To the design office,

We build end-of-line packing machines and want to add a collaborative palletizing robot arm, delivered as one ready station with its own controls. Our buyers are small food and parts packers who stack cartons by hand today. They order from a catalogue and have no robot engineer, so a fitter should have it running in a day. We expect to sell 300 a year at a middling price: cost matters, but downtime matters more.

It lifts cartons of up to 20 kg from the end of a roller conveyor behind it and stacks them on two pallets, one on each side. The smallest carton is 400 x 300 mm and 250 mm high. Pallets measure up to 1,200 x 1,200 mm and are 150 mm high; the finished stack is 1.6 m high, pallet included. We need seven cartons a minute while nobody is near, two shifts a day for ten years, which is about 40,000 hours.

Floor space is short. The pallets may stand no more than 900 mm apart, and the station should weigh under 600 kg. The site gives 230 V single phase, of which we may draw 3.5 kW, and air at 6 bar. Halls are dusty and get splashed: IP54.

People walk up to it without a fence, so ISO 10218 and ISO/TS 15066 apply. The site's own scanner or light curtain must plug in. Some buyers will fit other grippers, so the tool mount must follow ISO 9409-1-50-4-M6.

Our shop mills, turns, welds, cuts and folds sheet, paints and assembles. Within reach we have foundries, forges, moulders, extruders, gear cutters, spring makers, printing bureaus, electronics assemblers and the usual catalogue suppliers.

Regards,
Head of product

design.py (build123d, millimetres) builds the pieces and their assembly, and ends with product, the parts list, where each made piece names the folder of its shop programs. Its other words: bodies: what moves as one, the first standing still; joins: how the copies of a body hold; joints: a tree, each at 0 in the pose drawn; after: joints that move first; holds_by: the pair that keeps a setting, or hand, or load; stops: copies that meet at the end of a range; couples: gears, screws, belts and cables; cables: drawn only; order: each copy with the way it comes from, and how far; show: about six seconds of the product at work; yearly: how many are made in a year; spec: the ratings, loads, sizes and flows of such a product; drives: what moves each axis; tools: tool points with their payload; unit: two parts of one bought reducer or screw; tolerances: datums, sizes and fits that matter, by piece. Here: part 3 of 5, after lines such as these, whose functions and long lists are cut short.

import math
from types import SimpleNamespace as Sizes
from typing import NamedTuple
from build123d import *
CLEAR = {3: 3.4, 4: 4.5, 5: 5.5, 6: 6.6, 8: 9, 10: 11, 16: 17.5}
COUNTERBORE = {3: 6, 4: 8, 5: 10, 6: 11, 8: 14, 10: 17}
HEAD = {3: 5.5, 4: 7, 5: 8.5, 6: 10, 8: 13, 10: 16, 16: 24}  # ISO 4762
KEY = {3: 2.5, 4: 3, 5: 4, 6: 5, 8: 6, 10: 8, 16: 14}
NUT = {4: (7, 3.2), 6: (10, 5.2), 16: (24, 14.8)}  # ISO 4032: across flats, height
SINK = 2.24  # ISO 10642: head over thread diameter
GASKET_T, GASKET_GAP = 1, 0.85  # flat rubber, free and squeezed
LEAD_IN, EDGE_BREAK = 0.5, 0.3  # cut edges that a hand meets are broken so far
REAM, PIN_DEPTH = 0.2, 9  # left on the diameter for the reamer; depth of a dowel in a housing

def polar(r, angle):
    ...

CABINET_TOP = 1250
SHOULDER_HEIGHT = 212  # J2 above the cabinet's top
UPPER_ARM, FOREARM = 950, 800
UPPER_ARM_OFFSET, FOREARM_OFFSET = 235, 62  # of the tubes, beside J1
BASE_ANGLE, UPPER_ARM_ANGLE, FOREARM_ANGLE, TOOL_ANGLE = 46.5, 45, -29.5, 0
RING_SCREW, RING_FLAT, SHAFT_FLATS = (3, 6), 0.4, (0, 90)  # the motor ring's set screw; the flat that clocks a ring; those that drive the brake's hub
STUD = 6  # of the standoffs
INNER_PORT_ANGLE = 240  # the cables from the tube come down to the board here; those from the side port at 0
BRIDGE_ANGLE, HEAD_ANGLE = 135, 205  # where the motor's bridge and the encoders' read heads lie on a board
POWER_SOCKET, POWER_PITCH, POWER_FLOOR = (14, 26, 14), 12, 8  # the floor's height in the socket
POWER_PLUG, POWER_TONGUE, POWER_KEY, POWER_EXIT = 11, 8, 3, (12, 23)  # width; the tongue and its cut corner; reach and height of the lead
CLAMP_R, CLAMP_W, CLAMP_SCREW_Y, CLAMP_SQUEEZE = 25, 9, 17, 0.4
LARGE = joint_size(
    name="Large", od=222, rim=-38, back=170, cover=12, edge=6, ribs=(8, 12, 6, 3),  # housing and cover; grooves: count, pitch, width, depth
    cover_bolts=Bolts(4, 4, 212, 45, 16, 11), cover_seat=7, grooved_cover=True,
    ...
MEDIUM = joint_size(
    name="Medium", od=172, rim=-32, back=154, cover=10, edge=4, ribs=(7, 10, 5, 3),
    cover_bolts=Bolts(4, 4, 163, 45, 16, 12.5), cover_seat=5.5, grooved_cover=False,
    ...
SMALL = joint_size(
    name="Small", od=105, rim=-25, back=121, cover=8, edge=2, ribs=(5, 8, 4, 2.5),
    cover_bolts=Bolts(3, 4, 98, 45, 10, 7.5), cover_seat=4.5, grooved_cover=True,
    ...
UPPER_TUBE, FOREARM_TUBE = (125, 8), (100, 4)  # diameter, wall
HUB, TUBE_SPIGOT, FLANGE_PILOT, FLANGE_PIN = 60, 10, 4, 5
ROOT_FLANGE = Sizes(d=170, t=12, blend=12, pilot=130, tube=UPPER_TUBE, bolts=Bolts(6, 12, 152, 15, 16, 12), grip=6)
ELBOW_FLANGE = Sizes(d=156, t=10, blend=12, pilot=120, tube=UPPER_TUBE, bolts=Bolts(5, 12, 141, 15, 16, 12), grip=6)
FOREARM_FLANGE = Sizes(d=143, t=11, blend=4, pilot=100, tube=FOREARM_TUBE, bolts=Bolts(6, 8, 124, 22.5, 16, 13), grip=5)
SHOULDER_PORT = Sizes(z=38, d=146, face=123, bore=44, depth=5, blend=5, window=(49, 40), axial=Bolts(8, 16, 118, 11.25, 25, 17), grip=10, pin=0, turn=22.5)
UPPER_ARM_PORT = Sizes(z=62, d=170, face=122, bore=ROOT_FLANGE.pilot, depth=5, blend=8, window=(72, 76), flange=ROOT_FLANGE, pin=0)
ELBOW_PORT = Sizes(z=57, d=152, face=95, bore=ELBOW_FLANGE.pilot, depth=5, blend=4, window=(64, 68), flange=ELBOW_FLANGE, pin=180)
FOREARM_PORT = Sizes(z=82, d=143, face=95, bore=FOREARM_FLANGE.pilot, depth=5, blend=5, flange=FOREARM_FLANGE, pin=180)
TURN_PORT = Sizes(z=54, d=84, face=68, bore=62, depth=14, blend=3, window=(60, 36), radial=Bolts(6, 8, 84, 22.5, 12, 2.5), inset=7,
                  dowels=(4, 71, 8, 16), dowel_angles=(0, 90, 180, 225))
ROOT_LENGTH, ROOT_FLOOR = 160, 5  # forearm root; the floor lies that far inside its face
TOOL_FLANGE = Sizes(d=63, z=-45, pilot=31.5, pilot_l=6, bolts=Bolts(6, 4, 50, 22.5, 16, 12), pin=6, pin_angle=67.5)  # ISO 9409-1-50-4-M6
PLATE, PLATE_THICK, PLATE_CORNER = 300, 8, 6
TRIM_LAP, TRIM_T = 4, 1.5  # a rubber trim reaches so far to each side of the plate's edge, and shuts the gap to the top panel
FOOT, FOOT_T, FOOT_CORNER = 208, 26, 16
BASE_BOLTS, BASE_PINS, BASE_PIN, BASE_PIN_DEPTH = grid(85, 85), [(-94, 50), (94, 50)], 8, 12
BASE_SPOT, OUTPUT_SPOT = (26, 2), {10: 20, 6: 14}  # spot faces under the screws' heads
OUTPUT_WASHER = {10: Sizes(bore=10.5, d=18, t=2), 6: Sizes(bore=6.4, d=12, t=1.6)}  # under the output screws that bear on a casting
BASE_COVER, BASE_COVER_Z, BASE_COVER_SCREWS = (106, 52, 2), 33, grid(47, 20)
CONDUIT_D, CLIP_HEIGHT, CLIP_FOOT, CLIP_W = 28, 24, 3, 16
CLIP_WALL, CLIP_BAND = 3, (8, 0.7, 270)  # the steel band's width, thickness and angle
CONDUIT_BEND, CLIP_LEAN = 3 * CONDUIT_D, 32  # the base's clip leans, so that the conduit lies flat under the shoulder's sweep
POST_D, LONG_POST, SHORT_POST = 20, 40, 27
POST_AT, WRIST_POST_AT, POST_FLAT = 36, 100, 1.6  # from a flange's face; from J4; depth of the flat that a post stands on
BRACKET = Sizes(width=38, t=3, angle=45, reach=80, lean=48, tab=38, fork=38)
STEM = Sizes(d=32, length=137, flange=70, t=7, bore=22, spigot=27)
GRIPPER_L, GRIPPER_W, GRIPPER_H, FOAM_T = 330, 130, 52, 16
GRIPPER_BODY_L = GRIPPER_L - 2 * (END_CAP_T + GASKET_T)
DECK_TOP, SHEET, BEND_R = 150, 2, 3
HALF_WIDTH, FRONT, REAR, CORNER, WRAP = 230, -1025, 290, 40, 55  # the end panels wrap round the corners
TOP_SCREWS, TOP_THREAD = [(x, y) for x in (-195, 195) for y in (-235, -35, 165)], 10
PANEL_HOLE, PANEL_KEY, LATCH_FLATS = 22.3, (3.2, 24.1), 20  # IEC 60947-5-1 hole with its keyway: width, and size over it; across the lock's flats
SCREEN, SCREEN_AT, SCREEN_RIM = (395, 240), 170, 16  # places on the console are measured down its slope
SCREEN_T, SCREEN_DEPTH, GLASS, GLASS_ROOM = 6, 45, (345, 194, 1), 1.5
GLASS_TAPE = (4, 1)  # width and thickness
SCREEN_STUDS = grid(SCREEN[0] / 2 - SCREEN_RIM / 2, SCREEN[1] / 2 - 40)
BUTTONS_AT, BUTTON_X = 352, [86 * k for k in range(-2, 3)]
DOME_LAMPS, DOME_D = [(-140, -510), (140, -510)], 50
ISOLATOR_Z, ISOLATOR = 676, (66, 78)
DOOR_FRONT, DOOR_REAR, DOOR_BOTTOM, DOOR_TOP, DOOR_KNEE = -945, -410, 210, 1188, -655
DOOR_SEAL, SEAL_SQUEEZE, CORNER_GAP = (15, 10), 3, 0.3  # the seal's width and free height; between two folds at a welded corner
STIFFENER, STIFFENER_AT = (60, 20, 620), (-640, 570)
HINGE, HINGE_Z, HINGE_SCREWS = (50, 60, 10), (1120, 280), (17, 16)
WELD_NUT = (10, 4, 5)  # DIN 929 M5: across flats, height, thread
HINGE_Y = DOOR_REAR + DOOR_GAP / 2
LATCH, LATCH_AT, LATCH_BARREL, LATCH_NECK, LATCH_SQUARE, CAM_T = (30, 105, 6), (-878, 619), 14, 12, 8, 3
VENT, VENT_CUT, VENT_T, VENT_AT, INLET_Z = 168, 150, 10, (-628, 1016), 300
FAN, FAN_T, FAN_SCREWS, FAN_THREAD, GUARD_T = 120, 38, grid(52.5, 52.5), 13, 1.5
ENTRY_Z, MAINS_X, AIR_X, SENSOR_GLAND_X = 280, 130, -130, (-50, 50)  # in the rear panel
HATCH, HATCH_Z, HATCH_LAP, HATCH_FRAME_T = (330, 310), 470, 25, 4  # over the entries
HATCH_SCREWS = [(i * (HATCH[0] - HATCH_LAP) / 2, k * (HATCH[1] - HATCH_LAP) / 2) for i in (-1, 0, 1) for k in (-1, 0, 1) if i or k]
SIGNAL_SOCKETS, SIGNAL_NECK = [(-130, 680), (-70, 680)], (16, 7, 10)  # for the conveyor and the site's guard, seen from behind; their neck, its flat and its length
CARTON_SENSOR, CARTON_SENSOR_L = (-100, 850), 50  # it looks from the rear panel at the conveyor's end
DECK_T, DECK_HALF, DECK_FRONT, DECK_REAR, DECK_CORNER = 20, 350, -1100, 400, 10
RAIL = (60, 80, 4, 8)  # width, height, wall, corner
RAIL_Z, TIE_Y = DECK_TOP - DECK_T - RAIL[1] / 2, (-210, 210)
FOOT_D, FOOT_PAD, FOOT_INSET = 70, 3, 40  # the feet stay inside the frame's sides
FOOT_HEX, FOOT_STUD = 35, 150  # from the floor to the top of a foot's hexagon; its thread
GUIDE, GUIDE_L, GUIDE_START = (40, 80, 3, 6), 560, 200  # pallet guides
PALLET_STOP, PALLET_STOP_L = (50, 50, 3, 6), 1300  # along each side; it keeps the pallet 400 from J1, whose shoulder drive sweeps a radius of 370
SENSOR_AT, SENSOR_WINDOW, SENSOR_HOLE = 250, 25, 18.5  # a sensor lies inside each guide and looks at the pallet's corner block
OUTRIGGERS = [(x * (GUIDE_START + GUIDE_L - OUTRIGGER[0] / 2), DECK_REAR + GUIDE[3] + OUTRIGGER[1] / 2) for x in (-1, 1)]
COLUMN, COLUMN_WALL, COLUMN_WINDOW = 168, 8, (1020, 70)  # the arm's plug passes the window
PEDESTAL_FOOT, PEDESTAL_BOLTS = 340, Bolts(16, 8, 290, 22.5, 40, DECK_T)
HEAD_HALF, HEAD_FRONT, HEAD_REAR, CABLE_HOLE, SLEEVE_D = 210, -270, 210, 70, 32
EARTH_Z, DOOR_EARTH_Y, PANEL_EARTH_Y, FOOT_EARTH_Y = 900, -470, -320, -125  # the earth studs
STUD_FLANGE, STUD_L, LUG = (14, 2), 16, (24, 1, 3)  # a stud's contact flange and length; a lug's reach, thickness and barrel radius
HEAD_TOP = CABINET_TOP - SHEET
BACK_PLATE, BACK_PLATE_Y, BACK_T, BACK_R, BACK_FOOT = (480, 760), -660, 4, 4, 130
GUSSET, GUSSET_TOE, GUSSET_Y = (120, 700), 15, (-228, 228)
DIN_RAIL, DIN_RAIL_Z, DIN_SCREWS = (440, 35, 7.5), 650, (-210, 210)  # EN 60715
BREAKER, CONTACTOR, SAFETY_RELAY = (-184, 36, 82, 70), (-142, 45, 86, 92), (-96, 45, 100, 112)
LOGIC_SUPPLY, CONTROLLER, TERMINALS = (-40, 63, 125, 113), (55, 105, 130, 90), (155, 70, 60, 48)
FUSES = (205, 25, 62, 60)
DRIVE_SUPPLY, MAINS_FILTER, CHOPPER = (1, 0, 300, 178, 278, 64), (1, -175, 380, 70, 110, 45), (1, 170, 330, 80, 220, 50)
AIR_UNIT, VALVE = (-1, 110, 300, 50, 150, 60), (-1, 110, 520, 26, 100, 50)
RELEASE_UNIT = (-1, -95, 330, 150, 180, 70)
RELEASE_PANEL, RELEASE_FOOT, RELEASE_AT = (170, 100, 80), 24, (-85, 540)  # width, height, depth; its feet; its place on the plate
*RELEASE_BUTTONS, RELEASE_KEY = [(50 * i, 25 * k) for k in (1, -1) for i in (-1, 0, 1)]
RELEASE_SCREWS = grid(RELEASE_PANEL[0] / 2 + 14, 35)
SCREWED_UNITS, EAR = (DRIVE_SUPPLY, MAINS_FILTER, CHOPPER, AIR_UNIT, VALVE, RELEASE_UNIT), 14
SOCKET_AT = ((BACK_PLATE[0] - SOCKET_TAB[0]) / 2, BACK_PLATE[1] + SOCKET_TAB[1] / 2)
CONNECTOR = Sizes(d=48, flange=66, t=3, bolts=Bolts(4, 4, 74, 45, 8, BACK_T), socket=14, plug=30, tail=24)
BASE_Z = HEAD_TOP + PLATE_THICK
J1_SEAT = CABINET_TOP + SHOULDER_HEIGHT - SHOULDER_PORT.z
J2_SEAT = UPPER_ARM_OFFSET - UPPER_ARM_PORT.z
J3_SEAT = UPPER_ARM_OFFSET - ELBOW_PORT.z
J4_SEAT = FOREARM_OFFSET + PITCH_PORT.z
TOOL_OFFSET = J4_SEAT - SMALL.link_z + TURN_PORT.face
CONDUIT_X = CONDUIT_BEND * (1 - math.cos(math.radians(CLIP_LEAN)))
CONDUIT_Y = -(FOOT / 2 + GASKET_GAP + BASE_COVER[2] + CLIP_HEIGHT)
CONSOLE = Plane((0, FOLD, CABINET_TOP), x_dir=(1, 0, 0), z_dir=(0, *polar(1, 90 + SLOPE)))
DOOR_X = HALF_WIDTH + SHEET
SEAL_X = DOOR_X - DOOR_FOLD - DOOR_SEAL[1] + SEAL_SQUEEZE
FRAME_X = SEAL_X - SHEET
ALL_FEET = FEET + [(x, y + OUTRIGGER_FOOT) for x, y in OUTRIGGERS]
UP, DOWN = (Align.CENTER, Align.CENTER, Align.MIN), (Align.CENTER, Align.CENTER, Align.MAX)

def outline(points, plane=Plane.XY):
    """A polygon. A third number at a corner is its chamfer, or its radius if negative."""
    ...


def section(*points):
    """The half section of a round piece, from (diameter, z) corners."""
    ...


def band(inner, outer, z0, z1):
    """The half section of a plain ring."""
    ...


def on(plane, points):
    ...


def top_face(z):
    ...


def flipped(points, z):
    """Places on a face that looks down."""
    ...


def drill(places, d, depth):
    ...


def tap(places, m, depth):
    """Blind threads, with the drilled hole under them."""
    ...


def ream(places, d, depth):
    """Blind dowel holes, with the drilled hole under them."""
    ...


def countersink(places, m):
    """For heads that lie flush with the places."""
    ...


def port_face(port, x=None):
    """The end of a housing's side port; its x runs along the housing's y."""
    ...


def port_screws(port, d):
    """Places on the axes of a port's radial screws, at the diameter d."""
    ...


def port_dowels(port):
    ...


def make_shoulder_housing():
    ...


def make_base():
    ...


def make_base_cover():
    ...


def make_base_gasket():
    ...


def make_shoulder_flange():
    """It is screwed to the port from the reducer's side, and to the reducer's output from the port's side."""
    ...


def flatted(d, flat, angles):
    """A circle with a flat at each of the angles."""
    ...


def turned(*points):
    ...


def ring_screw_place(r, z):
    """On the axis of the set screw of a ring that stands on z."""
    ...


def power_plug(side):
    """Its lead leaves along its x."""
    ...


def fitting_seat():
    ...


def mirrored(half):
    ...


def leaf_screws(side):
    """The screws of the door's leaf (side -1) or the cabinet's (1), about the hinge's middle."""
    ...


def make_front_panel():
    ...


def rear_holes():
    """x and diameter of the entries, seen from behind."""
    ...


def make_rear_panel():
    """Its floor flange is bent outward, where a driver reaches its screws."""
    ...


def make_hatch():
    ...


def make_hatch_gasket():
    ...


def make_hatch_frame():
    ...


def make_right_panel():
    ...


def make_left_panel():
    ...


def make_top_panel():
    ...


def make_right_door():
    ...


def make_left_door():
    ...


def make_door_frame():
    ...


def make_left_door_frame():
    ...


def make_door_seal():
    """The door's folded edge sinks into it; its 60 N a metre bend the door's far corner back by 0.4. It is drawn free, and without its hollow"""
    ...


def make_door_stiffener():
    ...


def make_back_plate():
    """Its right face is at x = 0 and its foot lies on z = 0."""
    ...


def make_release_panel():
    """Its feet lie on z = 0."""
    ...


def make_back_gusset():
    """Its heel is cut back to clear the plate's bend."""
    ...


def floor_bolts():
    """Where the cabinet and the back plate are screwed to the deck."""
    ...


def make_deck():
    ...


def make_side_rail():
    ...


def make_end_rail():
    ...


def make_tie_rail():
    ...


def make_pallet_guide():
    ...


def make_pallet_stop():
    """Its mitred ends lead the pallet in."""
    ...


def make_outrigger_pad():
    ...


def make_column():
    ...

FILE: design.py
def make_pedestal_foot():
    with BuildPart() as foot:
        with BuildSketch():
            RectangleRounded(PEDESTAL_FOOT, PEDESTAL_FOOT, 30)
            Circle(CABLE_HOLE / 2, mode=Mode.SUBTRACT)
        extrude(amount=DECK_T)
        drill(on(top_face(DECK_T), PEDESTAL_BOLTS.points), CLEAR[16], DECK_T)
    return foot.part


def make_pedestal_head():
    top = top_face(DECK_T)
    with BuildPart() as head:
        with BuildSketch():
            with Locations((0, (HEAD_FRONT + HEAD_REAR) / 2)):
                RectangleRounded(2 * HEAD_HALF, HEAD_REAR - HEAD_FRONT, 10)
            Circle(CABLE_HOLE / 2, mode=Mode.SUBTRACT)
            with Locations((CONDUIT_X, CONDUIT_Y)):
                Circle(SLEEVE_D / 2, mode=Mode.SUBTRACT)
        extrude(amount=DECK_T)
        drill(on(top, BASE_BOLTS), 16, DECK_T)
        tap(on(top, TOP_SCREWS), 5, TOP_THREAD)
        ream(on(top, BASE_PINS), BASE_PIN, BASE_PIN_DEPTH)
    return head.part


def make_plate_trim():
    """z is 0 on the top panel."""
    proud = PLATE_THICK - SHEET
    with BuildPart() as trim:
        with BuildSketch():
            RectangleRounded(PLATE + 2 * TRIM_LAP, PLATE + 2 * TRIM_LAP, PLATE_CORNER + TRIM_LAP)
            RectangleRounded(PLATE - 2 * TRIM_LAP, PLATE - 2 * TRIM_LAP, PLATE_CORNER - TRIM_LAP, mode=Mode.SUBTRACT)
        extrude(amount=proud + TRIM_T)
        fillet(trim.faces().sort_by(Axis.Z)[-1].outer_wire().edges(), 3)
        with BuildSketch():
            RectangleRounded(PLATE, PLATE, PLATE_CORNER)
        extrude(amount=proud, mode=Mode.SUBTRACT)
    return trim.part


def make_mounting_plate():
    top = top_face(PLATE_THICK)
    with BuildPart() as plate:
        with BuildSketch():
            RectangleRounded(PLATE, PLATE, PLATE_CORNER)
            Circle(CABLE_HOLE / 2, mode=Mode.SUBTRACT)
            with Locations((CONDUIT_X, CONDUIT_Y - SLEEVE_D / 2)):
                SlotCenterToCenter(SLEEVE_D, SLEEVE_D, rotation=90, mode=Mode.SUBTRACT)
            with Locations(*BASE_BOLTS):
                Circle(CLEAR[16] / 2, mode=Mode.SUBTRACT)
        extrude(amount=PLATE_THICK)
        drill(on(top, BASE_PINS), BASE_PIN, PLATE_THICK)
    return plate.part


# ================================================================ standard parts
def cut_socket(z, key, depth):
    with BuildPart(mode=Mode.PRIVATE) as socket:
        with BuildSketch(top_face(z)):
            RegularPolygon(key / 2, 6, major_radius=False)
        extrude(amount=-depth)
    add(socket.part, mode=Mode.SUBTRACT)


def screw(standard, m, length):
    """ISO 4762 cap, ISO 7380 button or ISO 10642 countersunk screw."""
    head, top, key = {
        "ISO4762": ([(m, 0), (HEAD[m], 0), (HEAD[m], m, m / 10)], m, KEY[m]),
        "ISO7380": ([(m, 0), (1.9 * m, 0), (1.9 * m, 0.1 * m), (1.5 * m, 0.35 * m), (0.8 * m, 0.55 * m)], 0.55 * m, 0.6 * m),
        "ISO10642": ([(m, -(SINK - 1) * m / 2), (SINK * m, 0)], 0, 0.62 * m)}[standard]
    with BuildPart() as piece:
        revolve(section((0, -length), (m, -length, m / 10), *head, (0, top)), Axis.Z)
        cut_socket(top, key, 0.4 * m)
    return piece.part


def set_screw(m, length, tip):
    """ISO 4026 with a flat point or ISO 4027 with a cone point; tip is the point's diameter."""
    with BuildPart() as piece:
        revolve(section((0, -length), (tip, -length), (m, (m - tip) / 2 - length), (m, 0), (0, 0)), Axis.Z)
        cut_socket(0, m / 2, 0.6 * m)
    return piece.part


def hexagon(across_flats, height, bore):
    with BuildPart() as piece:
        with BuildSketch():
            RegularPolygon(across_flats / 2, 6, major_radius=False)
            Circle(bore / 2, mode=Mode.SUBTRACT)
        extrude(amount=height)
    return piece.part


def nut(m):
    return hexagon(*NUT[m], m)


def make_flange_bolt():
    """DIN 6921 M8 x 16."""
    with BuildPart() as bolt:
        add(hexagon(13, 8, 6))
        revolve(section((0, -16), (8, -16, 0.8), (8, 0), (17, 0), (17, 1.2), (12, 2.4), (12, 8), (0, 8)), Axis.Z)
    return bolt.part


def make_earth_stud():
    d, t = STUD_FLANGE
    return turned((0, 0), (d, 0), (d, t), (6, t), (6, t + STUD_L, 0.6), (0, t + STUD_L))

def make_earth_lug():
    """Its lead leaves along x."""
    reach, t, r = LUG
    with BuildPart() as lug:
        with BuildSketch():
            Circle(6)
            Rectangle(reach / 2, r, align=(Align.MIN, Align.CENTER))
            Circle(3.2, mode=Mode.SUBTRACT)
        extrude(amount=t)
        with BuildSketch(Plane.YZ.offset(reach)):
            with Locations((0, r + t / 4)):
                Circle(r)
        extrude(amount=-reach / 2 - 2)
    return lug.part


def make_earth_nut():
    """DIN 6923 M6."""
    with BuildPart() as piece:
        add(hexagon(10, 6, 6))
        revolve(section((6, 0), (14, 0), (14, 1.1), (9, 2.2), (6, 2.2)), Axis.Z)
    return piece.part


def make_column_grommet():
    """An edge trim that follows the window round the column; z is 0 on the column's crown."""
    d, outer, inner = COLUMN_WINDOW[1], COLUMN / 2, COLUMN / 2 - COLUMN_WALL
    with BuildPart() as trim:
        revolve(band(d - 4, d + 10, -outer, 2), Axis.Z)
        with Locations(Pos(0, 0, -outer) * Rot(90, 0, 0)):
            Cylinder(outer + 2, 2 * d, rotation=(0, 0, -90), mode=Mode.INTERSECT)
            Cylinder(inner - 2, 2 * d, rotation=(0, 0, -90), mode=Mode.SUBTRACT)
        for hole, r in ((d, (inner, outer)), (d + 2, (0, inner))):  # the groove, and the barb behind it
            with BuildPart(mode=Mode.SUBTRACT):
                with BuildSketch(Plane.XZ):
                    with Locations((0, -outer)):
                        Circle(r[1])
                        if r[0]:
                            Circle(r[0], mode=Mode.SUBTRACT)
                extrude(amount=d, both=True)
                Cylinder(hole / 2, 2 * COLUMN, mode=Mode.SUBTRACT)
    return trim.part


def make_conduit_sleeve():
    """Its bore is stretched over the conduit."""
    d = SLEEVE_D - 0.2
    return turned((CONDUIT_D, -3), (d + 8, -3), (d + 8, 0), (d, 0), (d, DECK_T - 1, LEAD_IN), (CONDUIT_D, DECK_T - 1))


def dowel(d, length):
    return turned((0, 0), (d, 0, d / 10), (d, length, d / 10), (0, length))


def standoff(length):
    with BuildPart() as post:
        with BuildSketch():
            RegularPolygon(2.75, 6, major_radius=False)
        extrude(amount=length)
        Cylinder(1.5, STUD, align=DOWN)
        drill([Pos(0, 0, length)], 3, STUD)
    return post.part


def make_conduit_clip():
    """The conduit runs along its x."""
    with BuildPart() as clip:
        with BuildSketch(Plane.YZ):
            with Locations((0, CLIP_HEIGHT)):
                Circle(CONDUIT_D / 2 + CLIP_WALL)
            Rectangle(POST_D - 2, CLIP_HEIGHT / 2, align=(Align.CENTER, Align.MIN))
            with Locations((0, CLIP_HEIGHT)):
                Circle(CONDUIT_D / 2 + 0.3, mode=Mode.SUBTRACT)
        extrude(amount=CLIP_W / 2, both=True)
        drill([Pos(0, 0, 2 * CLIP_HEIGHT)], COUNTERBORE[6], 2 * CLIP_HEIGHT - CLIP_FOOT)
        drill([Pos(0, 0, CLIP_FOOT)], CLEAR[6], CLIP_FOOT)
    return clip.part


def make_clip_band():
    """With its buckle; it closes the clip over the screw."""
    (width, t, angle), r = CLIP_BAND, CONDUIT_D / 2 + CLIP_WALL
    with BuildPart() as strap:
        with BuildSketch():
            with Locations((0, r)):
                Rectangle(width, t, align=(Align.CENTER, Align.MIN))
        revolve(axis=Axis.X, revolution_arc=angle)
        with Locations(Rot(angle / 4, 0, 0) * Pos(0, r + t / 2, 0)):
            Box(width + 2, 5, 12, align=(Align.CENTER, Align.MIN, Align.CENTER))
    return strap.part


def make_levelling_foot():
    with BuildPart() as foot:
        revolve(section((0, FOOT_PAD), (FOOT_D, FOOT_PAD), (FOOT_D, FOOT_PAD + 5), (30, 22), (16, 22), (16, FOOT_HEX + FOOT_STUD, 1), (0, FOOT_HEX + FOOT_STUD)), Axis.Z)
        with Locations((0, 0, FOOT_HEX - 9)):
            add(hexagon(24, 9, 8))
    return foot.part


def make_base_socket():
    c = CONNECTOR
    with BuildPart() as socket:
        with BuildSketch():
            RectangleRounded(c.flange, c.flange, 5)
        extrude(amount=c.t)
        revolve(band(0, c.d, -c.tail, c.socket), Axis.Z)
        drill(on(top_face(c.t), c.bolts.points), CLEAR[c.bolts.m], c.t)
    return socket.part


def make_base_plug():
    c = CONNECTOR
    return turned((0, c.socket), (c.d, c.socket), (c.d, c.t + 2), (c.d + 8, c.t + 2), (c.d + 8, c.socket + 8, 1), (c.d - 8, c.socket + 8), (c.d - 8, c.socket + c.plug, 2), (0, c.socket + c.plug))


# ================================================================ bought fittings of the cabinet; z = 0 is the panel's face
def make_screen():
    with BuildPart() as screen:
        with BuildSketch():
            RectangleRounded(*SCREEN, 6)
        extrude(amount=SCREEN_T)
        with Locations((0, 0, SCREEN_T)):
            Box(GLASS[0] + 2 * GLASS_ROOM, GLASS[1] + 2 * GLASS_ROOM, GLASS[2] + GLASS_TAPE[1], align=DOWN, mode=Mode.SUBTRACT)
        Box(SCREEN[0] - 2 * SCREEN_RIM - 2, SCREEN[1] - 2 * SCREEN_RIM - 2, SCREEN_DEPTH, align=DOWN)
        with Locations(*SCREEN_STUDS):
            Cylinder(2, 10, align=DOWN)
    return screen.part


def make_screen_glass():
    with BuildPart() as glass:
        with Locations((0, 0, SCREEN_T)):
            Box(*GLASS, align=DOWN)
    return glass.part


def make_glass_tape():
    width, thickness = GLASS_TAPE
    with BuildPart() as tape:
        with BuildSketch(top_face(SCREEN_T - GLASS[2])):
            Rectangle(*GLASS[:2])
            Rectangle(GLASS[0] - 2 * width, GLASS[1] - 2 * width, mode=Mode.SUBTRACT)
        extrude(amount=-thickness)
    return tape.part


def panel_device(bezel, height, depth):
    """A 22 mm device: bezel, threaded neck and contact body."""
    return turned((0, -depth), (19, -depth), (19, -14), (22, -14), (22, 0), (bezel, 0), (bezel, height, min(height / 3, 1)), (0, height))


def add_lug():
    """It lies in the keyway of the panel's hole."""
    Box(PANEL_KEY[0] - 0.3, PANEL_KEY[1] - PANEL_HOLE / 2 - 0.2, SHEET - 0.2, align=(Align.CENTER, Align.MIN, Align.MAX))


def make_stop_button():
    with BuildPart() as button:
        add(panel_device(29, 12, 48))
        add_lug()
    return button.part


def make_key_switch():
    with BuildPart() as switch:
        add(panel_device(29, 14, 36))
        add_lug()
        with Locations((0, 0, 14)):
            Box(2, 9, 8, align=DOWN, mode=Mode.SUBTRACT)
    return switch.part


def make_signal_socket():
    """IEC 61076-2-101, M12; a flat on its neck keeps it from turning."""
    d, flat, length = SIGNAL_NECK
    with BuildPart() as socket:
        add(hexagon(20, 4, 8))
        extrude(flatted(d, flat, [90]), -length)
        Cylinder(7.5, 13, align=UP)
        revolve(band(8, 12, 5, 13), Axis.Z, mode=Mode.SUBTRACT)
    return socket.part


def make_carton_sensor():
    return turned((0, -CARTON_SENSOR_L), (18, -CARTON_SENSOR_L), (18, 0), (24, 0), (24, 8, 1), (0, 8))


def make_stop_head():
    return turned((0, 12), (20, 12), (20, 17), (40, 19), (40, 29, -5), (0, 31))


def make_lamp():
    return panel_device(29, 4, 45)


def make_lamp_lens():
    return turned((0, 4), (28, 4), (28, 15, -4), (0, 15))


def make_push_button():
    with BuildPart() as button:
        add(panel_device(25, 2.5, 36))
        revolve(band(15, 18, 1.5, 2.5), Axis.Z, mode=Mode.SUBTRACT)  # the lit ring
    return button.part


def make_dome_lamp():
    return panel_device(DOME_D, 18, 22)


def make_dome():
    return turned((0, 18), (DOME_D - 2, 18), (DOME_D - 2, 44, -23), (0, 44))


def make_isolator():
    with BuildPart() as plate:
        with BuildSketch():
            RectangleRounded(*ISOLATOR, 6)
        extrude(amount=8)
        revolve(section((0, -14), (22, -14), (22, 0), (62, 0), (62, 22, 2), (0, 22)), Axis.Z)
        add_lug()
    return plate.part


def make_isolator_knob():
    with BuildPart() as knob:
        revolve(section((0, 22), (54, 22), (52, 30, 1), (0, 30)), Axis.Z)
        with BuildSketch(top_face(30)):
            SlotOverall(58, 14, rotation=90)
        extrude(amount=18, taper=5)
    return knob.part


def make_isolator_contacts():
    with BuildPart() as block:
        with Locations((0, 0, -14)):
            Box(55, 74, 56, align=DOWN)
    return block.part


def make_vent():
    """A louvred filter grille that snaps into its cut-out."""
    collar, inner = VENT_CUT - 0.4, VENT_CUT - 4
    with BuildPart() as vent:
        with BuildSketch():
            RectangleRounded(VENT, VENT, 4)
        extrude(amount=VENT_T)
        Box(collar, collar, 14, align=DOWN)
        with Locations((0, 0, -11)):
            Box(inner, inner, VENT_T + 11, align=UP, mode=Mode.SUBTRACT)
        drill([Pos(0, 0, -11)], FAN - 4, 3)
        with Locations(*on(top_face(-11), FAN_SCREWS)):  # bosses for the fan's screws
            Cylinder(5, 11, align=UP)
        drill(flipped(FAN_SCREWS, -14), 4, FAN_THREAD)
        for k in range(13):
            y = (k - 6) * inner / 13
            extrude(outline([(y - 5, VENT_T), (y - 2, VENT_T), (y + 5, 1), (y + 2, 1)], Plane.YZ), inner / 2, both=True)
        for k in (-1, 1):  # barbs
            extrude(outline([(k * collar / 2, -SHEET), (k * (collar / 2 + 0.7), -SHEET), (k * collar / 2, -SHEET - 4)], Plane.XZ), 15, both=True)
    return vent.part


def make_fan():
    with BuildPart() as fan:
        with BuildSketch():
            RectangleRounded(FAN, FAN, 6)
            Circle(FAN / 2 - 2, mode=Mode.SUBTRACT)
            with Locations(*FAN_SCREWS):
                Circle(CLEAR[4] / 2, mode=Mode.SUBTRACT)
        extrude(amount=FAN_T)
        Cylinder(24, FAN_T, align=UP)
        with Locations((0, 0, 2)):
            with PolarLocations(FAN / 3, 4):
                Box(FAN / 3 - 2, 5, 4)
        with Locations((0, 0, FAN_T / 2 + 2)):
            with PolarLocations(FAN / 3 - 2, 7):
                Box(FAN / 3 - 6, 30, 1.5, rotation=(40, 0, 0))
    return fan.part


def make_fan_guard():
    """Rings 4 mm apart on four spokes keep fingers off the fan when a door is open."""
    with BuildPart() as guard:
        with BuildSketch():
            for r in range(FAN // 2, 10, -6):
                Circle(r)
                Circle(r - 2, mode=Mode.SUBTRACT)
            Circle(6)
            for angle in (45, -45):
                SlotCenterToCenter(2 * math.hypot(*FAN_SCREWS[0]), 3, rotation=angle)
            with Locations(*FAN_SCREWS):
                Circle(4.5)
                Circle(CLEAR[4] / 2, mode=Mode.SUBTRACT)
        extrude(amount=GUARD_T)
    return guard.part


def hinge_leaf(side):
    """x runs across the door's edge, y along the pin; the cabinet's leaf (side 1) has the outer knuckles."""
    width, length, height = HINGE
    foot = 0 if side > 0 else SHEET
    with BuildPart() as leaf:
        with Locations((side * (width / 4 + 0.75), 0, foot)):
            Box(width / 2 - 1.5, length, height - foot, align=UP)
        with Locations((0, 0, height)):
            Cylinder(6.5, length, rotation=(90, 0, 0), mode=Mode.SUBTRACT)
        for y in (-length / 3, length / 3) if side > 0 else (0,):
            with Locations((0, y, height)):
                Cylinder(6, length / 3 - 0.2, rotation=(90, 0, 0))
                with Locations((side * 5, 0, -2)):
                    Box(8, length / 3 - 0.2, 4)
        with Locations((0, 0, height)):
            Cylinder(2.5 if side > 0 else 2.55, length - 1, rotation=(90, 0, 0), mode=Mode.ADD if side > 0 else Mode.SUBTRACT)
        if side > 0:
            drill(on(top_face(height), leaf_screws(side)), CLEAR[5], height)
            countersink(on(top_face(height), leaf_screws(side)), 5)
        else:
            drill(flipped(leaf_screws(side), foot), 5, 7)
    return leaf.part


def make_latch():
    with BuildPart() as latch:
        with BuildSketch():
            SlotOverall(LATCH[1], LATCH[0], rotation=90)
        extrude(amount=LATCH[2])
        chamfer(latch.faces().sort_by(Axis.Z)[-1].edges(), 1.5)
        extrude(flatted(22, LATCH_FLATS / 2, (0, 180)), -LATCH_NECK)
        with Locations((0, 0, LATCH[2])):
            Box(20, 70, 2, align=DOWN, mode=Mode.SUBTRACT)
        drill([Pos(0, 0, LATCH[2])], LATCH_BARREL + 0.1, LATCH[2] + LATCH_NECK)
    return latch.part


def make_latch_barrel():
    """A key turns it; the cam sits on its square."""
    top, end = LATCH[2], -LATCH_NECK - 0.1
    with BuildPart() as barrel:
        revolve(section((0, end), (LATCH_BARREL, end), (LATCH_BARREL, top - 2), (18, top - 2), (18, top, LEAD_IN), (0, top)), Axis.Z)
        with Locations((0, 0, end)):
            Box(LATCH_SQUARE, LATCH_SQUARE, CAM_T - 0.2, align=DOWN)
        with Locations((0, 0, top)):
            Box(2, 9, 5, align=DOWN, mode=Mode.SUBTRACT)
        drill(flipped([(0, 0)], end - CAM_T), 5, 9)
    return barrel.part


def make_latch_cam():
    """It reaches forward, behind the door's frame."""
    reach, behind, seat = LATCH_AT[0] - DOOR_FRONT, FRAME_X - DOOR_X, -LATCH_NECK - 0.1
    with BuildPart() as cam:
        extrude(outline([(10, seat), (10, seat - CAM_T), (-18, seat - CAM_T), (-34, behind - CAM_T), (-reach, behind - CAM_T), (-reach, behind - 2), (6 - reach, behind), (-35.5, behind), (-19.5, seat)], Plane.XZ), 9, both=True)
        for k in (-1, 1):  # ramps draw the door onto its seal
            extrude(outline([(3 * k, behind), (9 * k, behind), (9 * k, behind - 2)], Plane.YZ), reach, dir=(-1, 0, 0), mode=Mode.SUBTRACT)
        Box(LATCH_SQUARE + 0.1, LATCH_SQUARE + 0.1, 40, mode=Mode.SUBTRACT)
    return cam.part


def gland(thread, bore, across_flats, height):
    with BuildPart() as piece:
        add(hexagon(across_flats, 6, bore))
        revolve(section((bore, -10), (thread, -10), (thread, 6), (across_flats - 2, 6), (across_flats - 2, height, -3), (bore, height)), Axis.Z)
    return piece.part


def make_pallet_sensor():
    """z is 0 on the guide's face; its shoulder bears on the inside of the far wall."""
    seat = GUIDE[2] - GUIDE[0]
    return turned((0, -GUIDE[0] - 14), (18, -GUIDE[0] - 14), (18, seat), (24, seat), (24, -3, 1), (0, -3))


def make_din_rail():
    (length, width, height), t = DIN_RAIL, 1
    y = width / 2
    with BuildPart() as rail:
        extrude(outline(mirrored([(y - 4, 0), (y - 4, height - t), (y, height - t), (y, height), (y - 4 - t, height), (y - 4 - t, t)]), Plane.YZ), length / 2, both=True)
        drill([Pos(x, 0, t) for x in DIN_SCREWS], CLEAR[4], t)
    return rail.part


def rail_unit(unit):
    """A case with terminal shoulders; two sprung catches snap behind the rail's lips."""
    (_, width, height, depth), (_, rail, top) = unit, DIN_RAIL
    y, lip = height / 2, rail / 2
    catch = [(lip - 1, top), (lip - 1, top + 12), (lip, top + 12), (lip, top - 1), (lip - 0.7, top - 1), (lip, top - 4), (lip + 1.4, top - 4), (lip + 1.4, top + 12), (lip + 3, top + 12)]
    half = [*catch, (lip + 3, 3), (y, 3), (y, 0.7 * depth), (y - 14, 0.7 * depth), (y - 14, depth)]
    with BuildPart() as case:
        extrude(outline(mirrored(half), Plane.YZ), width / 2, both=True)
        with Locations((0, 0, 0.7 * depth)):
            with GridLocations(11, height - 14, int(width // 11), 2):
                Cylinder(2.5, 8, mode=Mode.SUBTRACT)
    return case.part


def screwed_unit(unit):
    """A ribbed case with an ear at each end."""
    width, height, depth = unit[3:]
    with BuildPart() as case:
        Box(width, height, depth, align=UP)
        Box(min(width, 40), height + 2 * EAR, 3, align=UP)
        with Locations((0, 0, depth)):
            with GridLocations(10, 1, int(width // 10) - 1, 1):
                Box(4, height - 30, 4, mode=Mode.SUBTRACT)
        drill([Pos(0, k * (height + EAR) / 2, 3) for k in (-1, 1)], CLEAR[4], 3)
    return case.part


# ================================================================ places
def frame(origin, x, z):
    return Plane(origin, x_dir=x, z_dir=z).location


X, Y, Z = Vector(1, 0, 0), Vector(0, 1, 0), Vector(0, 0, 1)
HERE = Location()
# Each link's x runs along it and its -y toward the upper arm's side.
SHOULDER = Pos(0, 0, CABINET_TOP + SHOULDER_HEIGHT) * Rot(0, 0, BASE_ANGLE)
UPPER = SHOULDER * Rot(0, -UPPER_ARM_ANGLE, 0)
FORE = UPPER * Pos(UPPER_ARM, 0, 0) * Rot(0, UPPER_ARM_ANGLE - FOREARM_ANGLE, 0)
WRIST = FORE * Pos(FOREARM, 0, 0) * Rot(0, FOREARM_ANGLE, 0)
TOOL = WRIST * Pos(0, -TOOL_OFFSET, -TURN_PORT.z) * Rot(0, 0, TOOL_ANGLE - BASE_ANGLE)

# case: where the joint's housing lies, on the body "carrier"; out: where its output lies, on the body "driven".
J1 = Sizes(name="Base", size=LARGE, ratio=101, rated=500, peak=1000, speed=180, housing="Shoulder housing-1", on="station", moves="shoulder", carrier="shoulder", driven="station",
           case=SHOULDER * frame((0, 0, -SHOULDER_PORT.z), -Y, Z), out=Pos(0, 0, J1_SEAT))
J2 = Sizes(name="Shoulder", size=LARGE, ratio=165, rated=844, peak=1640, speed=120, housing="Upper arm housing-1", on="shoulder", moves="upper arm", carrier="upper arm", driven="shoulder",
           case=UPPER * frame((0, -J2_SEAT, 0), X, -Y), out=SHOULDER * frame((0, -J2_SEAT, 0), X, -Y) * Rot(0, 0, SHOULDER_PORT.turn))
J3 = Sizes(name="Elbow", size=MEDIUM, ratio=131, rated=335, peak=750, speed=150, housing="Elbow housing-1", on="upper arm", moves="forearm", carrier="upper arm", driven="forearm",
           case=UPPER * frame((UPPER_ARM, -J3_SEAT, 0), -X, -Y), out=FORE * frame((0, -J3_SEAT, 0), X, -Y))
J4 = Sizes(name="Wrist", size=SMALL, ratio=80, rated=44, peak=96, speed=210, housing="Wrist pitch housing-1", on="forearm", moves="wrist", carrier="forearm", driven="wrist",
           case=FORE * frame((FOREARM, -J4_SEAT, 0), -X, Y), out=WRIST * frame((0, -J4_SEAT, 0), -X, Y))
J5 = Sizes(name="Tool", size=SMALL, ratio=80, rated=44, peak=96, speed=210, housing="Wrist turn housing-1", on="wrist", moves="tool", carrier="wrist", driven="tool",
           case=WRIST * frame((0, -TOOL_OFFSET, -TURN_PORT.z), Y, Z), out=TOOL)
JOINTS = (J1, J2, J3, J4, J5)
MAIN_JOINTS, WRIST_JOINTS = JOINTS[:3], JOINTS[3:]
ON_CASTINGS = (J1, J3)  # their outputs are screwed to the base and the forearm root, the others to flanges of 7075

BASE = Pos(0, 0, BASE_Z)
BOX_FACE = BASE * frame((0, -FOOT / 2, BASE_COVER_Z), X, -Y)
BASE_FRONT = BOX_FACE * Pos(0, 0, GASKET_GAP)
ROOT = J3.out * Pos(0, 0, MEDIUM.link_z) * Rot(180, 0, 0)
AT_SHOULDER_PORT = J1.case * port_face(SHOULDER_PORT).location
AT_ROOT_FLANGE = UPPER * frame((UPPER_ARM_PORT.face, -UPPER_ARM_OFFSET, 0), Y, X)
AT_ELBOW_FLANGE = UPPER * frame((UPPER_ARM - ELBOW_PORT.face, -UPPER_ARM_OFFSET, 0), -Y, -X)
AT_FOREARM_FLANGE = FORE * frame((FOREARM_PORT.face, -FOREARM_OFFSET, 0), Y, X)
TUBE_ENDS = ((AT_ROOT_FLANGE, ROOT_FLANGE), (AT_ELBOW_FLANGE, ELBOW_FLANGE), (AT_FOREARM_FLANGE, FOREARM_FLANGE))
UPPER_POSTS = [UPPER * Pos(x, -UPPER_ARM_OFFSET, UPPER_TUBE[0] / 2 - POST_FLAT) for x in (UPPER_ARM_PORT.face + POST_AT, UPPER_ARM - ELBOW_PORT.face - POST_AT)]
FOREARM_POSTS = [FORE * Pos(x, -FOREARM_OFFSET, FOREARM_TUBE[0] / 2 - POST_FLAT) for x in (FOREARM_PORT.face + POST_AT, FOREARM - WRIST_POST_AT)]
CLIPS = [BASE_FRONT * Pos(0, 0, BASE_COVER[2]) * Rot(0, 0, 90 + CLIP_LEAN), *[p * Pos(0, 0, LONG_POST) for p in UPPER_POSTS], *[p * Pos(0, 0, SHORT_POST) for p in FOREARM_POSTS]]
COVERS = [j.case * Pos(0, 0, j.size.back) for j in JOINTS]
COVERS = {"Large": COVERS[:2], "Medium": [COVERS[2], ROOT * Pos(0, 0, ROOT_LENGTH)], "Small": COVERS[3:]}
FLANGE = TOOL * Pos(0, 0, TOOL_FLANGE.z)
AT_BRACKET = FLANGE * Pos(0, 0, -STEM.t) * Rot(0, 0, BRACKET.angle)
AT_FITTING = AT_BRACKET * fitting_seat()
GRIPPER_TOP = FLANGE * Pos(0, 0, -STEM.length)
GRIPPER = GRIPPER_TOP * Pos(0, 0, -GRIPPER_H / 2)
GRIPPER_ENDS = [GRIPPER * Rot(0, 0, turn) * Plane.YZ.offset(GRIPPER_BODY_L / 2).location for turn in (0, 180)]
SUCTION_FACE = GRIPPER_TOP * Pos(0, 0, -GRIPPER_H - FOAM_T)

DECK = Pos(0, 0, DECK_TOP)
RAIL_X, MIDDLE = DECK_HALF - RAIL[0] / 2, (DECK_FRONT + DECK_REAR) / 2
GUIDES = [Pos(0, DECK_REAR + GUIDE[0] / 2, RAIL_Z) * Rot(0, turn, 0) * Pos(GUIDE_START + GUIDE_L / 2, 0, 0) for turn in (0, 180)]
SENSORS = [g * Pos(SENSOR_AT - GUIDE_L / 2, -GUIDE[0] / 2, 0) * Rot(90, 0, 0) for g in GUIDES]
BACK = Pos(0, BACK_PLATE_Y, DECK_TOP)
AT_RAIL, AT_SOCKET = BACK * frame((0, 0, DIN_RAIL_Z), Y, X), BACK * frame((-BACK_T, *SOCKET_AT), -Y, -X)
FRONT_FACE, REAR_FACE = frame((0, FRONT, 0), X, -Y), frame((0, REAR, 0), -X, Y)
BUTTONS = [CONSOLE.location * Pos(x, -BUTTONS_AT) for x in BUTTON_X]
AT_SCREEN, AT_ISOLATOR = CONSOLE.location * Pos(0, -SCREEN_AT), FRONT_FACE * Pos(0, ISOLATOR_Z)
DOMES = [Pos(*p, CABINET_TOP) for p in DOME_LAMPS]
VENTS = [frame((DOOR_X, *VENT_AT), Y, X), FRONT_FACE * Pos(0, INLET_Z)]
LATCHES = [frame((k * DOOR_X, *LATCH_AT), Y, k * X) for k in (1, -1)]
HINGES = [frame((k * HALF_WIDTH, HINGE_Y, z), Y, k * X) for k in (1, -1) for z in HINGE_Z]
ENTRIES = [REAR_FACE * Pos(x, ENTRY_Z) for x, _ in rear_holes()]
AT_HATCH, AT_CARTON_SENSOR, SIGNALS = REAR_FACE * Pos(0, HATCH_Z), REAR_FACE * Pos(*CARTON_SENSOR), [REAR_FACE * Pos(*p) for p in SIGNAL_SOCKETS]
AT_RELEASE = BACK * frame((-BACK_T, *RELEASE_AT), -Y, -X)
RELEASES = [AT_RELEASE * Pos(*p, RELEASE_PANEL[2]) for p in (*RELEASE_BUTTONS, RELEASE_KEY)]
PANEL_DEVICES = [*BUTTONS, *DOMES, AT_ISOLATOR, *LATCHES, *RELEASES]
BEHIND = Pos(0, 0, -SHEET) * Rot(180, 0, 0)
AT_WINDOW = frame((0, -COLUMN / 2, COLUMN_WINDOW[0]), X, -Y)
# On the right door, the left door, the cabinet and the pedestal; x is the way that the lead leaves.
EARTHS = [*[frame((k * HALF_WIDTH, DOOR_EARTH_Y, EARTH_Z), -Z, -k * X) for k in (1, -1)],
          frame((HALF_WIDTH - SHEET, PANEL_EARTH_Y, EARTH_Z), -Z, -X), frame((0, FOOT_EARTH_Y, DECK_TOP + DECK_T), -Y, Z)]


def upright(x):
    """For flat pieces that are drawn in the cabinet's (y, z)."""
    return Plane.YZ.offset(x).location


def at_unit(unit):
    side, y, z = unit[:3]
    return BACK * frame((0 if side > 0 else -BACK_T, y, z), side * Y, side * X)


def copies(piece, places, *within):
    return [place * inner * piece for place in places for inner in within or (HERE,)]


def cases(s):
    return [j.case for j in JOINTS if j.size is s]


def outputs(s):
    return [j.out for j in JOINTS if j.size is s]


def tops(bolts, z):
    return on(top_face(z), bolts.points)


def cap_screws(bolts, places, within):
    return copies(screw("ISO4762", bolts.m, bolts.length), places, *within)


def flange_screws(s):
    return cap_screws(s.flange_bolts, cases(s), flipped(s.flange_bolts.points, -s.flange_t))


def holding_screws(s):
    return cap_screws(s.hold_bolts, cases(s), flipped(s.hold_bolts.points, s.hold_seat))


def output_seats(j, lift=0):
    s = j.size
    return [j.out * seat for seat in flipped(s.out_bolts.points, s.out_z - s.out_grip - lift)]


def output_heads(j):
    return output_seats(j, OUTPUT_WASHER[j.size.out_bolts.m].t if j in ON_CASTINGS else 0)


def output_screws(s):
    return cap_screws(s.out_bolts, [head for j in JOINTS if j.size is s for head in output_heads(j)], [HERE])


def shaft_screws(s):
    return cap_screws(s.in_bolts, cases(s), tops(s.in_bolts, s.in_z + s.shaft_flange))


def brake_screws(s):
    return cap_screws(s.brake_bolts, cases(s), tops(s.brake_bolts, s.brake_end))


def cover_screws(s):
    return cap_screws(s.cover_bolts, COVERS[s.name], tops(s.cover_bolts, s.cover_seat))


def radial_places(j, port):
    return [j.case * place for place in port_screws(port, port.bore + 2 * (port.radial.length - port.radial.depth))]


def radial_screws(j, port):
    return copies(set_screw(port.radial.m, port.radial.length, port.radial.m / 4), radial_places(j, port))


def port_pins(j, port):
    d, _, depth, length = port.dowels
    return copies(dowel(d, length), [j.case], *on(port_face(port, port.face - depth), port_dowels(port)))


def ring_screw(j):
    """Where the set screw of the motor's ring lies."""
    return j.case * ring_screw_place(j.size.shaft_flat + RING_SCREW[1], j.size.ring_z)


def bridge(j):
    """The bridge's axes, on top of a joint's board."""
    return j.case * Pos(0, 0, j.size.board_top) * Rot(0, 0, BRIDGE_ANGLE)


def motor_socket(j):
    return bridge(j) * Pos(j.size.board.phases[0], 0)


def power_sockets(j):
    """The side port's looks outward, the cable tube's inward."""
    b = j.size.board
    return [j.case * Rot(0, 0, angle) * Pos(r, (plus + minus) / 2, j.size.board_top) * Rot(0, 0, turn)
            for angle, turn, (r, plus, minus, _) in ((0, 0, b.outer_port), (INNER_PORT_ANGLE, 180, b.inner_port))]


def at_clamp(j):
    """The inner port's axes, at the height of its leads."""
    return j.case * Rot(0, 0, INNER_PORT_ANGLE) * Pos(0, 0, j.size.board_top + POWER_EXIT[1])


def clamp_halves(piece, joints):
    return copies(piece, map(at_clamp, joints), HERE, Pos(2 * CLAMP_R, 0) * Rot(0, 180, 0))


def power_plugs(side):
    """The elbow's inner socket stays empty: the wrists hang on its fused outlet."""
    return copies(power_plug(side), [place for j in MAIN_JOINTS for place in power_sockets(j)][:-1], Pos(0, side * POWER_PITCH / 2))


def flange_pin_l(s):
    return 2 * round((s.case_flange + 13) / 2)


def out_pin_l(s):
    return 10 if s is SMALL else 4 * s.out_pin[0] - 4


def flange_pins(s):
    return copies(dowel(s.flange_pin, flange_pin_l(s)), cases(s), Pos(s.flange_bolts.pcd / 2, 0, s.case_flange + PIN_DEPTH - flange_pin_l(s)))


def output_pins(s):
    d, r = s.out_pin
    return copies(dowel(d, out_pin_l(s)), outputs(s), Pos(r, 0, s.out_z + 2 * d - out_pin_l(s)))


def read_heads(j):
    s, at = j.size, j.case * Rot(0, 0, HEAD_ANGLE)
    return [at * Pos(s.board.motor_track, 0, s.board_z) * Rot(180, 0, 0), at * Pos(s.board.output_track, 0, s.board_top)]


if __name__ == "__main__":
    cabinet_bolts, plate_bolts = floor_bolts()
    assembly = Compound(children=[
        # floor frame and pedestal
        Pos(0, 0, DECK_TOP - DECK_T) * make_deck(),  # Deck-1
        *copies(make_side_rail(), [Pos(k * RAIL_X, MIDDLE, RAIL_Z) * Rot(0, 0, -90 * k) for k in (1, -1)]),  # Side rail
        *copies(make_end_rail(), [Pos(0, DECK_REAR - RAIL[0] / 2, RAIL_Z), Pos(0, DECK_FRONT + RAIL[0] / 2, RAIL_Z) * Rot(0, 0, 180)]),  # End rail
        *copies(make_tie_rail(), [Pos(0, y, RAIL_Z) for y in TIE_Y]),  # Tie rail
        *copies(make_pallet_guide(), GUIDES),  # Pallet guide

        *copies(make_pallet_stop(), [Pos(k * (DECK_HALF + PALLET_STOP[0] / 2), DECK_REAR - PALLET_STOP_L / 2 - 10, RAIL_Z) * Rot(0, 0, 90 * k) for k in (1, -1)]),  # Pallet stop
        *copies(make_outrigger_pad(), on(top_face(DECK_TOP - DECK_T), OUTRIGGERS[::-1])),  # Outrigger pad
        *copies(make_levelling_foot(), on(top_face(0), ALL_FEET)),  # Levelling foot
        *copies(turned((0, 0), (FOOT_D, 0), (FOOT_D, FOOT_PAD), (0, FOOT_PAD)), on(top_face(0), ALL_FEET)),  # Foot pad
        *copies(nut(16), on(top_face(DECK_TOP), ALL_FEET)),  # Foot nut
        *copies(make_pallet_sensor(), SENSORS),  # Pallet sensor
        *copies(hexagon(24, 4, 18), SENSORS, Pos(0, 0, -GUIDE[0] - 4)),  # Sensor nut
        DECK * make_pedestal_foot(),  # Pedestal foot-1
        DECK * Pos(0, 0, DECK_T) * make_column(),  # Column-1
        Pos(0, 0, HEAD_TOP - DECK_T) * make_pedestal_head(),  # Pedestal head-1
        AT_WINDOW * make_column_grommet(),  # Column grommet-1
        Pos(CONDUIT_X, CONDUIT_Y, HEAD_TOP - DECK_T) * make_conduit_sleeve(),  # Conduit sleeve-1
        *cap_screws(PEDESTAL_BOLTS, [DECK], tops(PEDESTAL_BOLTS, DECK_T)),  # Pedestal screw
        Pos(0, 0, HEAD_TOP) * make_mounting_plate(),  # Mounting plate-1
        Pos(0, 0, CABINET_TOP) * make_plate_trim(),  # Plate trim-1
        *copies(dowel(BASE_PIN, 32), on(top_face(HEAD_TOP - BASE_PIN_DEPTH), BASE_PINS)),  # Base dowel
        # electrics
        BACK * make_back_plate(),  # Back plate-1
        *copies(make_back_gusset(), [BACK * frame((-BACK_T, y - BACK_T / 2, BACK_T), -X, Y) for y in GUSSET_Y]),  # Back gusset
        *copies(make_flange_bolt(), on(top_face(DECK_TOP + BACK_T), plate_bolts)),  # Back plate screw
        AT_RAIL * make_din_rail(),  # Top-hat rail-1
        *copies(screw("ISO7380", 4, 6), [AT_RAIL], *[Pos(x, 0, 1) for x in DIN_SCREWS]),  # Rail screw
        AT_RAIL * Pos(BREAKER[0], 0) * rail_unit(BREAKER),  # Breaker-1
        AT_RAIL * Pos(CONTACTOR[0], 0) * rail_unit(CONTACTOR),  # Contactor-1
        AT_RAIL * Pos(SAFETY_RELAY[0], 0) * rail_unit(SAFETY_RELAY),  # Safety relay-1
        AT_RAIL * Pos(LOGIC_SUPPLY[0], 0) * rail_unit(LOGIC_SUPPLY),  # Logic supply-1
        AT_RAIL * Pos(CONTROLLER[0], 0) * rail_unit(CONTROLLER),  # Controller-1
        AT_RAIL * Pos(TERMINALS[0], 0) * rail_unit(TERMINALS),  # Terminal block-1
        AT_RAIL * Pos(FUSES[0], 0) * rail_unit(FUSES),  # Fuse block-1
        at_unit(DRIVE_SUPPLY) * screwed_unit(DRIVE_SUPPLY),  # Drive supply-1
        at_unit(MAINS_FILTER) * screwed_unit(MAINS_FILTER),  # Mains filter-1
        at_unit(CHOPPER) * screwed_unit(CHOPPER),  # Braking chopper-1
        at_unit(AIR_UNIT) * screwed_unit(AIR_UNIT),  # Air regulator-1
        at_unit(VALVE) * screwed_unit(VALVE),  # Air valve-1
        at_unit(RELEASE_UNIT) * screwed_unit(RELEASE_UNIT),  # Brake release unit-1
        AT_RELEASE * make_release_panel(),  # Release panel-1
        *copies(screw("ISO7380", 4, 6), [AT_RELEASE], *on(top_face(SHEET), RELEASE_SCREWS)),  # Release panel screw
        *copies(make_push_button(), RELEASES[:-1]),  # Release button
        RELEASES[-1] * make_key_switch(),  # Release key switch-1
        AT_SOCKET * make_base_socket(),  # Base socket-1
        AT_SOCKET * make_base_plug(),  # Base plug-1
        *cap_screws(CONNECTOR.bolts, [AT_SOCKET], tops(CONNECTOR.bolts, CONNECTOR.t)),  # Socket screw
        *copies(screw("ISO7380", 4, 8), [at_unit(u) * Pos(0, k * (u[4] + EAR) / 2, 3) for u in SCREWED_UNITS for k in (-1, 1)]),  # Unit screw
        *copies(make_earth_stud(), EARTHS),  # Earth stud
        *copies(make_earth_lug(), EARTHS, Pos(0, 0, STUD_FLANGE[1])),  # Earth lug
        *copies(make_earth_nut(), EARTHS, Pos(0, 0, STUD_FLANGE[1] + LUG[1])),  # Earth nut
        # cabinet
        Pos(0, FRONT, DECK_TOP) * make_front_panel(),  # Front panel-1
        Pos(0, REAR, DECK_TOP) * Rot(0, 0, 180) * make_rear_panel(),  # Rear panel-1
        Pos(HALF_WIDTH, 0, 0) * make_right_panel(),  # Right panel-1
        Pos(-HALF_WIDTH, 0, 0) * make_left_panel(),  # Left panel-1
        HERE * make_top_panel(),  # Top panel-1
        *copies(make_flange_bolt(), on(top_face(DECK_TOP + SHEET), cabinet_bolts)),  # Cabinet screw
        *copies(screw("ISO7380", 5, 10), on(top_face(CABINET_TOP), TOP_SCREWS)),  # Top screw
        AT_HATCH * Pos(0, 0, -SHEET - HATCH_FRAME_T) * make_hatch_frame(),  # Hatch frame-1
        AT_HATCH * make_hatch_gasket(),  # Hatch gasket-1
        AT_HATCH * Pos(0, 0, GASKET_GAP) * make_hatch(),  # Hatch-1
        *copies(screw("ISO7380", 5, 10), [AT_HATCH], *on(top_face(GASKET_GAP + SHEET), HATCH_SCREWS)),  # Hatch screw
        upright(FRAME_X) * make_door_frame(),  # Door frame-1
        upright(-FRAME_X) * make_left_door_frame(),  # Left door frame-1
        *copies(make_door_seal(), [upright(SEAL_X), upright(-SEAL_X - DOOR_SEAL[1])]),  # Door seal
        upright(DOOR_X) * make_right_door(),  # Right door-1
        upright(-DOOR_X) * make_left_door(),  # Left door-1
        *copies(make_door_stiffener(), [frame((k * HALF_WIDTH, *STIFFENER_AT), Y, -k * X) for k in (1, -1)]),  # Door stiffener
        *copies(hinge_leaf(1), HINGES),  # Cabinet leaf
        *copies(hinge_leaf(-1), HINGES),  # Door leaf
        *copies(hexagon(*WELD_NUT), HINGES, *flipped(leaf_screws(1), -SHEET)),  # Weld nut
        *copies(screw("ISO10642", 5, 20), HINGES, *on(top_face(HINGE[2]), leaf_screws(1))),  # Cabinet leaf screw
        *copies(screw("ISO7380", 5, 8), HINGES, *flipped(leaf_screws(-1), 0)),  # Door leaf screw
        *copies(make_latch(), LATCHES),  # Latch
        *copies(make_latch_barrel(), LATCHES),  # Latch barrel
        *copies(make_latch_cam(), LATCHES),  # Latch cam
        *copies(screw("ISO7380", 5, 8), LATCHES, *flipped([(0, 0)], -LATCH_NECK - 0.1 - CAM_T)),  # Cam screw
        *copies(make_vent(), VENTS),  # Vent
        VENTS[1] * Pos(0, 0, -14 - FAN_T) * make_fan(),  # Fan-1
        VENTS[1] * Pos(0, 0, -14 - FAN_T - GUARD_T) * make_fan_guard(),  # Fan guard-1
        *copies(screw("ISO4762", 4, 50), [VENTS[1]], *flipped(FAN_SCREWS, -14 - FAN_T - GUARD_T)),  # Fan screw
        AT_SCREEN * make_screen(),  # Screen-1
        AT_SCREEN * make_glass_tape(),  # Glass tape-1
        AT_SCREEN * make_screen_glass(),  # Screen glass-1
        *copies(nut(4), [AT_SCREEN], *flipped(SCREEN_STUDS, -SHEET)),  # Screen nut
        BUTTONS[0] * make_stop_button(),  # Stop button-1
        BUTTONS[0] * make_stop_head(),  # Stop head-1
        BUTTONS[1] * make_lamp(),  # Power lamp-1
        BUTTONS[1] * make_lamp_lens(),  # Lamp lens-1
        BUTTONS[2] * make_push_button(),  # Start button-1
        *copies(make_push_button(), BUTTONS[3:]),  # Push button
        *copies(make_dome_lamp(), DOMES),  # Dome lamp
        DOMES[0] * make_dome(),  # Left dome-1
        DOMES[1] * make_dome(),  # Right dome-1
        AT_ISOLATOR * make_isolator(),  # Isolator-1
        AT_ISOLATOR * make_isolator_knob(),  # Isolator knob-1
        AT_ISOLATOR * make_isolator_contacts(),  # Isolator contacts-1
        *copies(hexagon(27, 5, 22), PANEL_DEVICES, BEHIND),  # Panel nut
        ENTRIES[0] * gland(25, 12, 30, 28),  # Mains gland-1
        ENTRIES[0] * BEHIND * hexagon(32, 5, 25),  # Mains gland nut-1
        ENTRIES[1] * gland(20, 10, 24, 18),  # Air inlet-1
        ENTRIES[1] * BEHIND * hexagon(26, 5, 20),  # Air inlet nut-1
        *copies(gland(12, 4, 15, 18), ENTRIES[2:]),  # Sensor gland
        *copies(hexagon(17, 5, 12), ENTRIES[2:], BEHIND),  # Sensor gland nut
        SIGNALS[0] * make_signal_socket(),  # Conveyor socket-1
        SIGNALS[1] * make_signal_socket(),  # Guard socket-1
        *copies(hexagon(20, 4, SIGNAL_NECK[0]), SIGNALS, BEHIND),  # Signal socket nut
        AT_CARTON_SENSOR * make_carton_sensor(),  # Carton sensor-1
        AT_CARTON_SENSOR * BEHIND * hexagon(24, 4, 18),  # Sensor nut-3
        # links
        BASE * make_base(),  # Base-1
        *copies(screw("ISO4762", 16, 50), [BASE], *on(top_face(FOOT_T - BASE_SPOT[1]), BASE_BOLTS)),  # Base screw
        BOX_FACE * make_base_gasket(),  # Base gasket-1
        BASE_FRONT * make_base_cover(),  # Base cover-1
        *copies(screw("ISO7380", 4, 10), [BASE_FRONT], *on(top_face(BASE_COVER[2]), BASE_COVER_SCREWS)),  # Base cover screw
        J1.case * make_shoulder_housing(),  # Shoulder housing-1
        J2.out * make_shoulder_flange(),  # Shoulder flange-1
        *cap_screws(SHOULDER_PORT.axial, [AT_SHOULDER_PORT], tops(SHOULDER_PORT.axial, SHOULDER_PORT.grip)),  # Shoulder port screw
        AT_SHOULDER_PORT * Pos(*polar(SHOULDER_PORT.axial.pcd / 2, SHOULDER_PORT.pin), -PIN_DEPTH) * dowel(FLANGE_PIN, 14),  # Shoulder port dowel-1
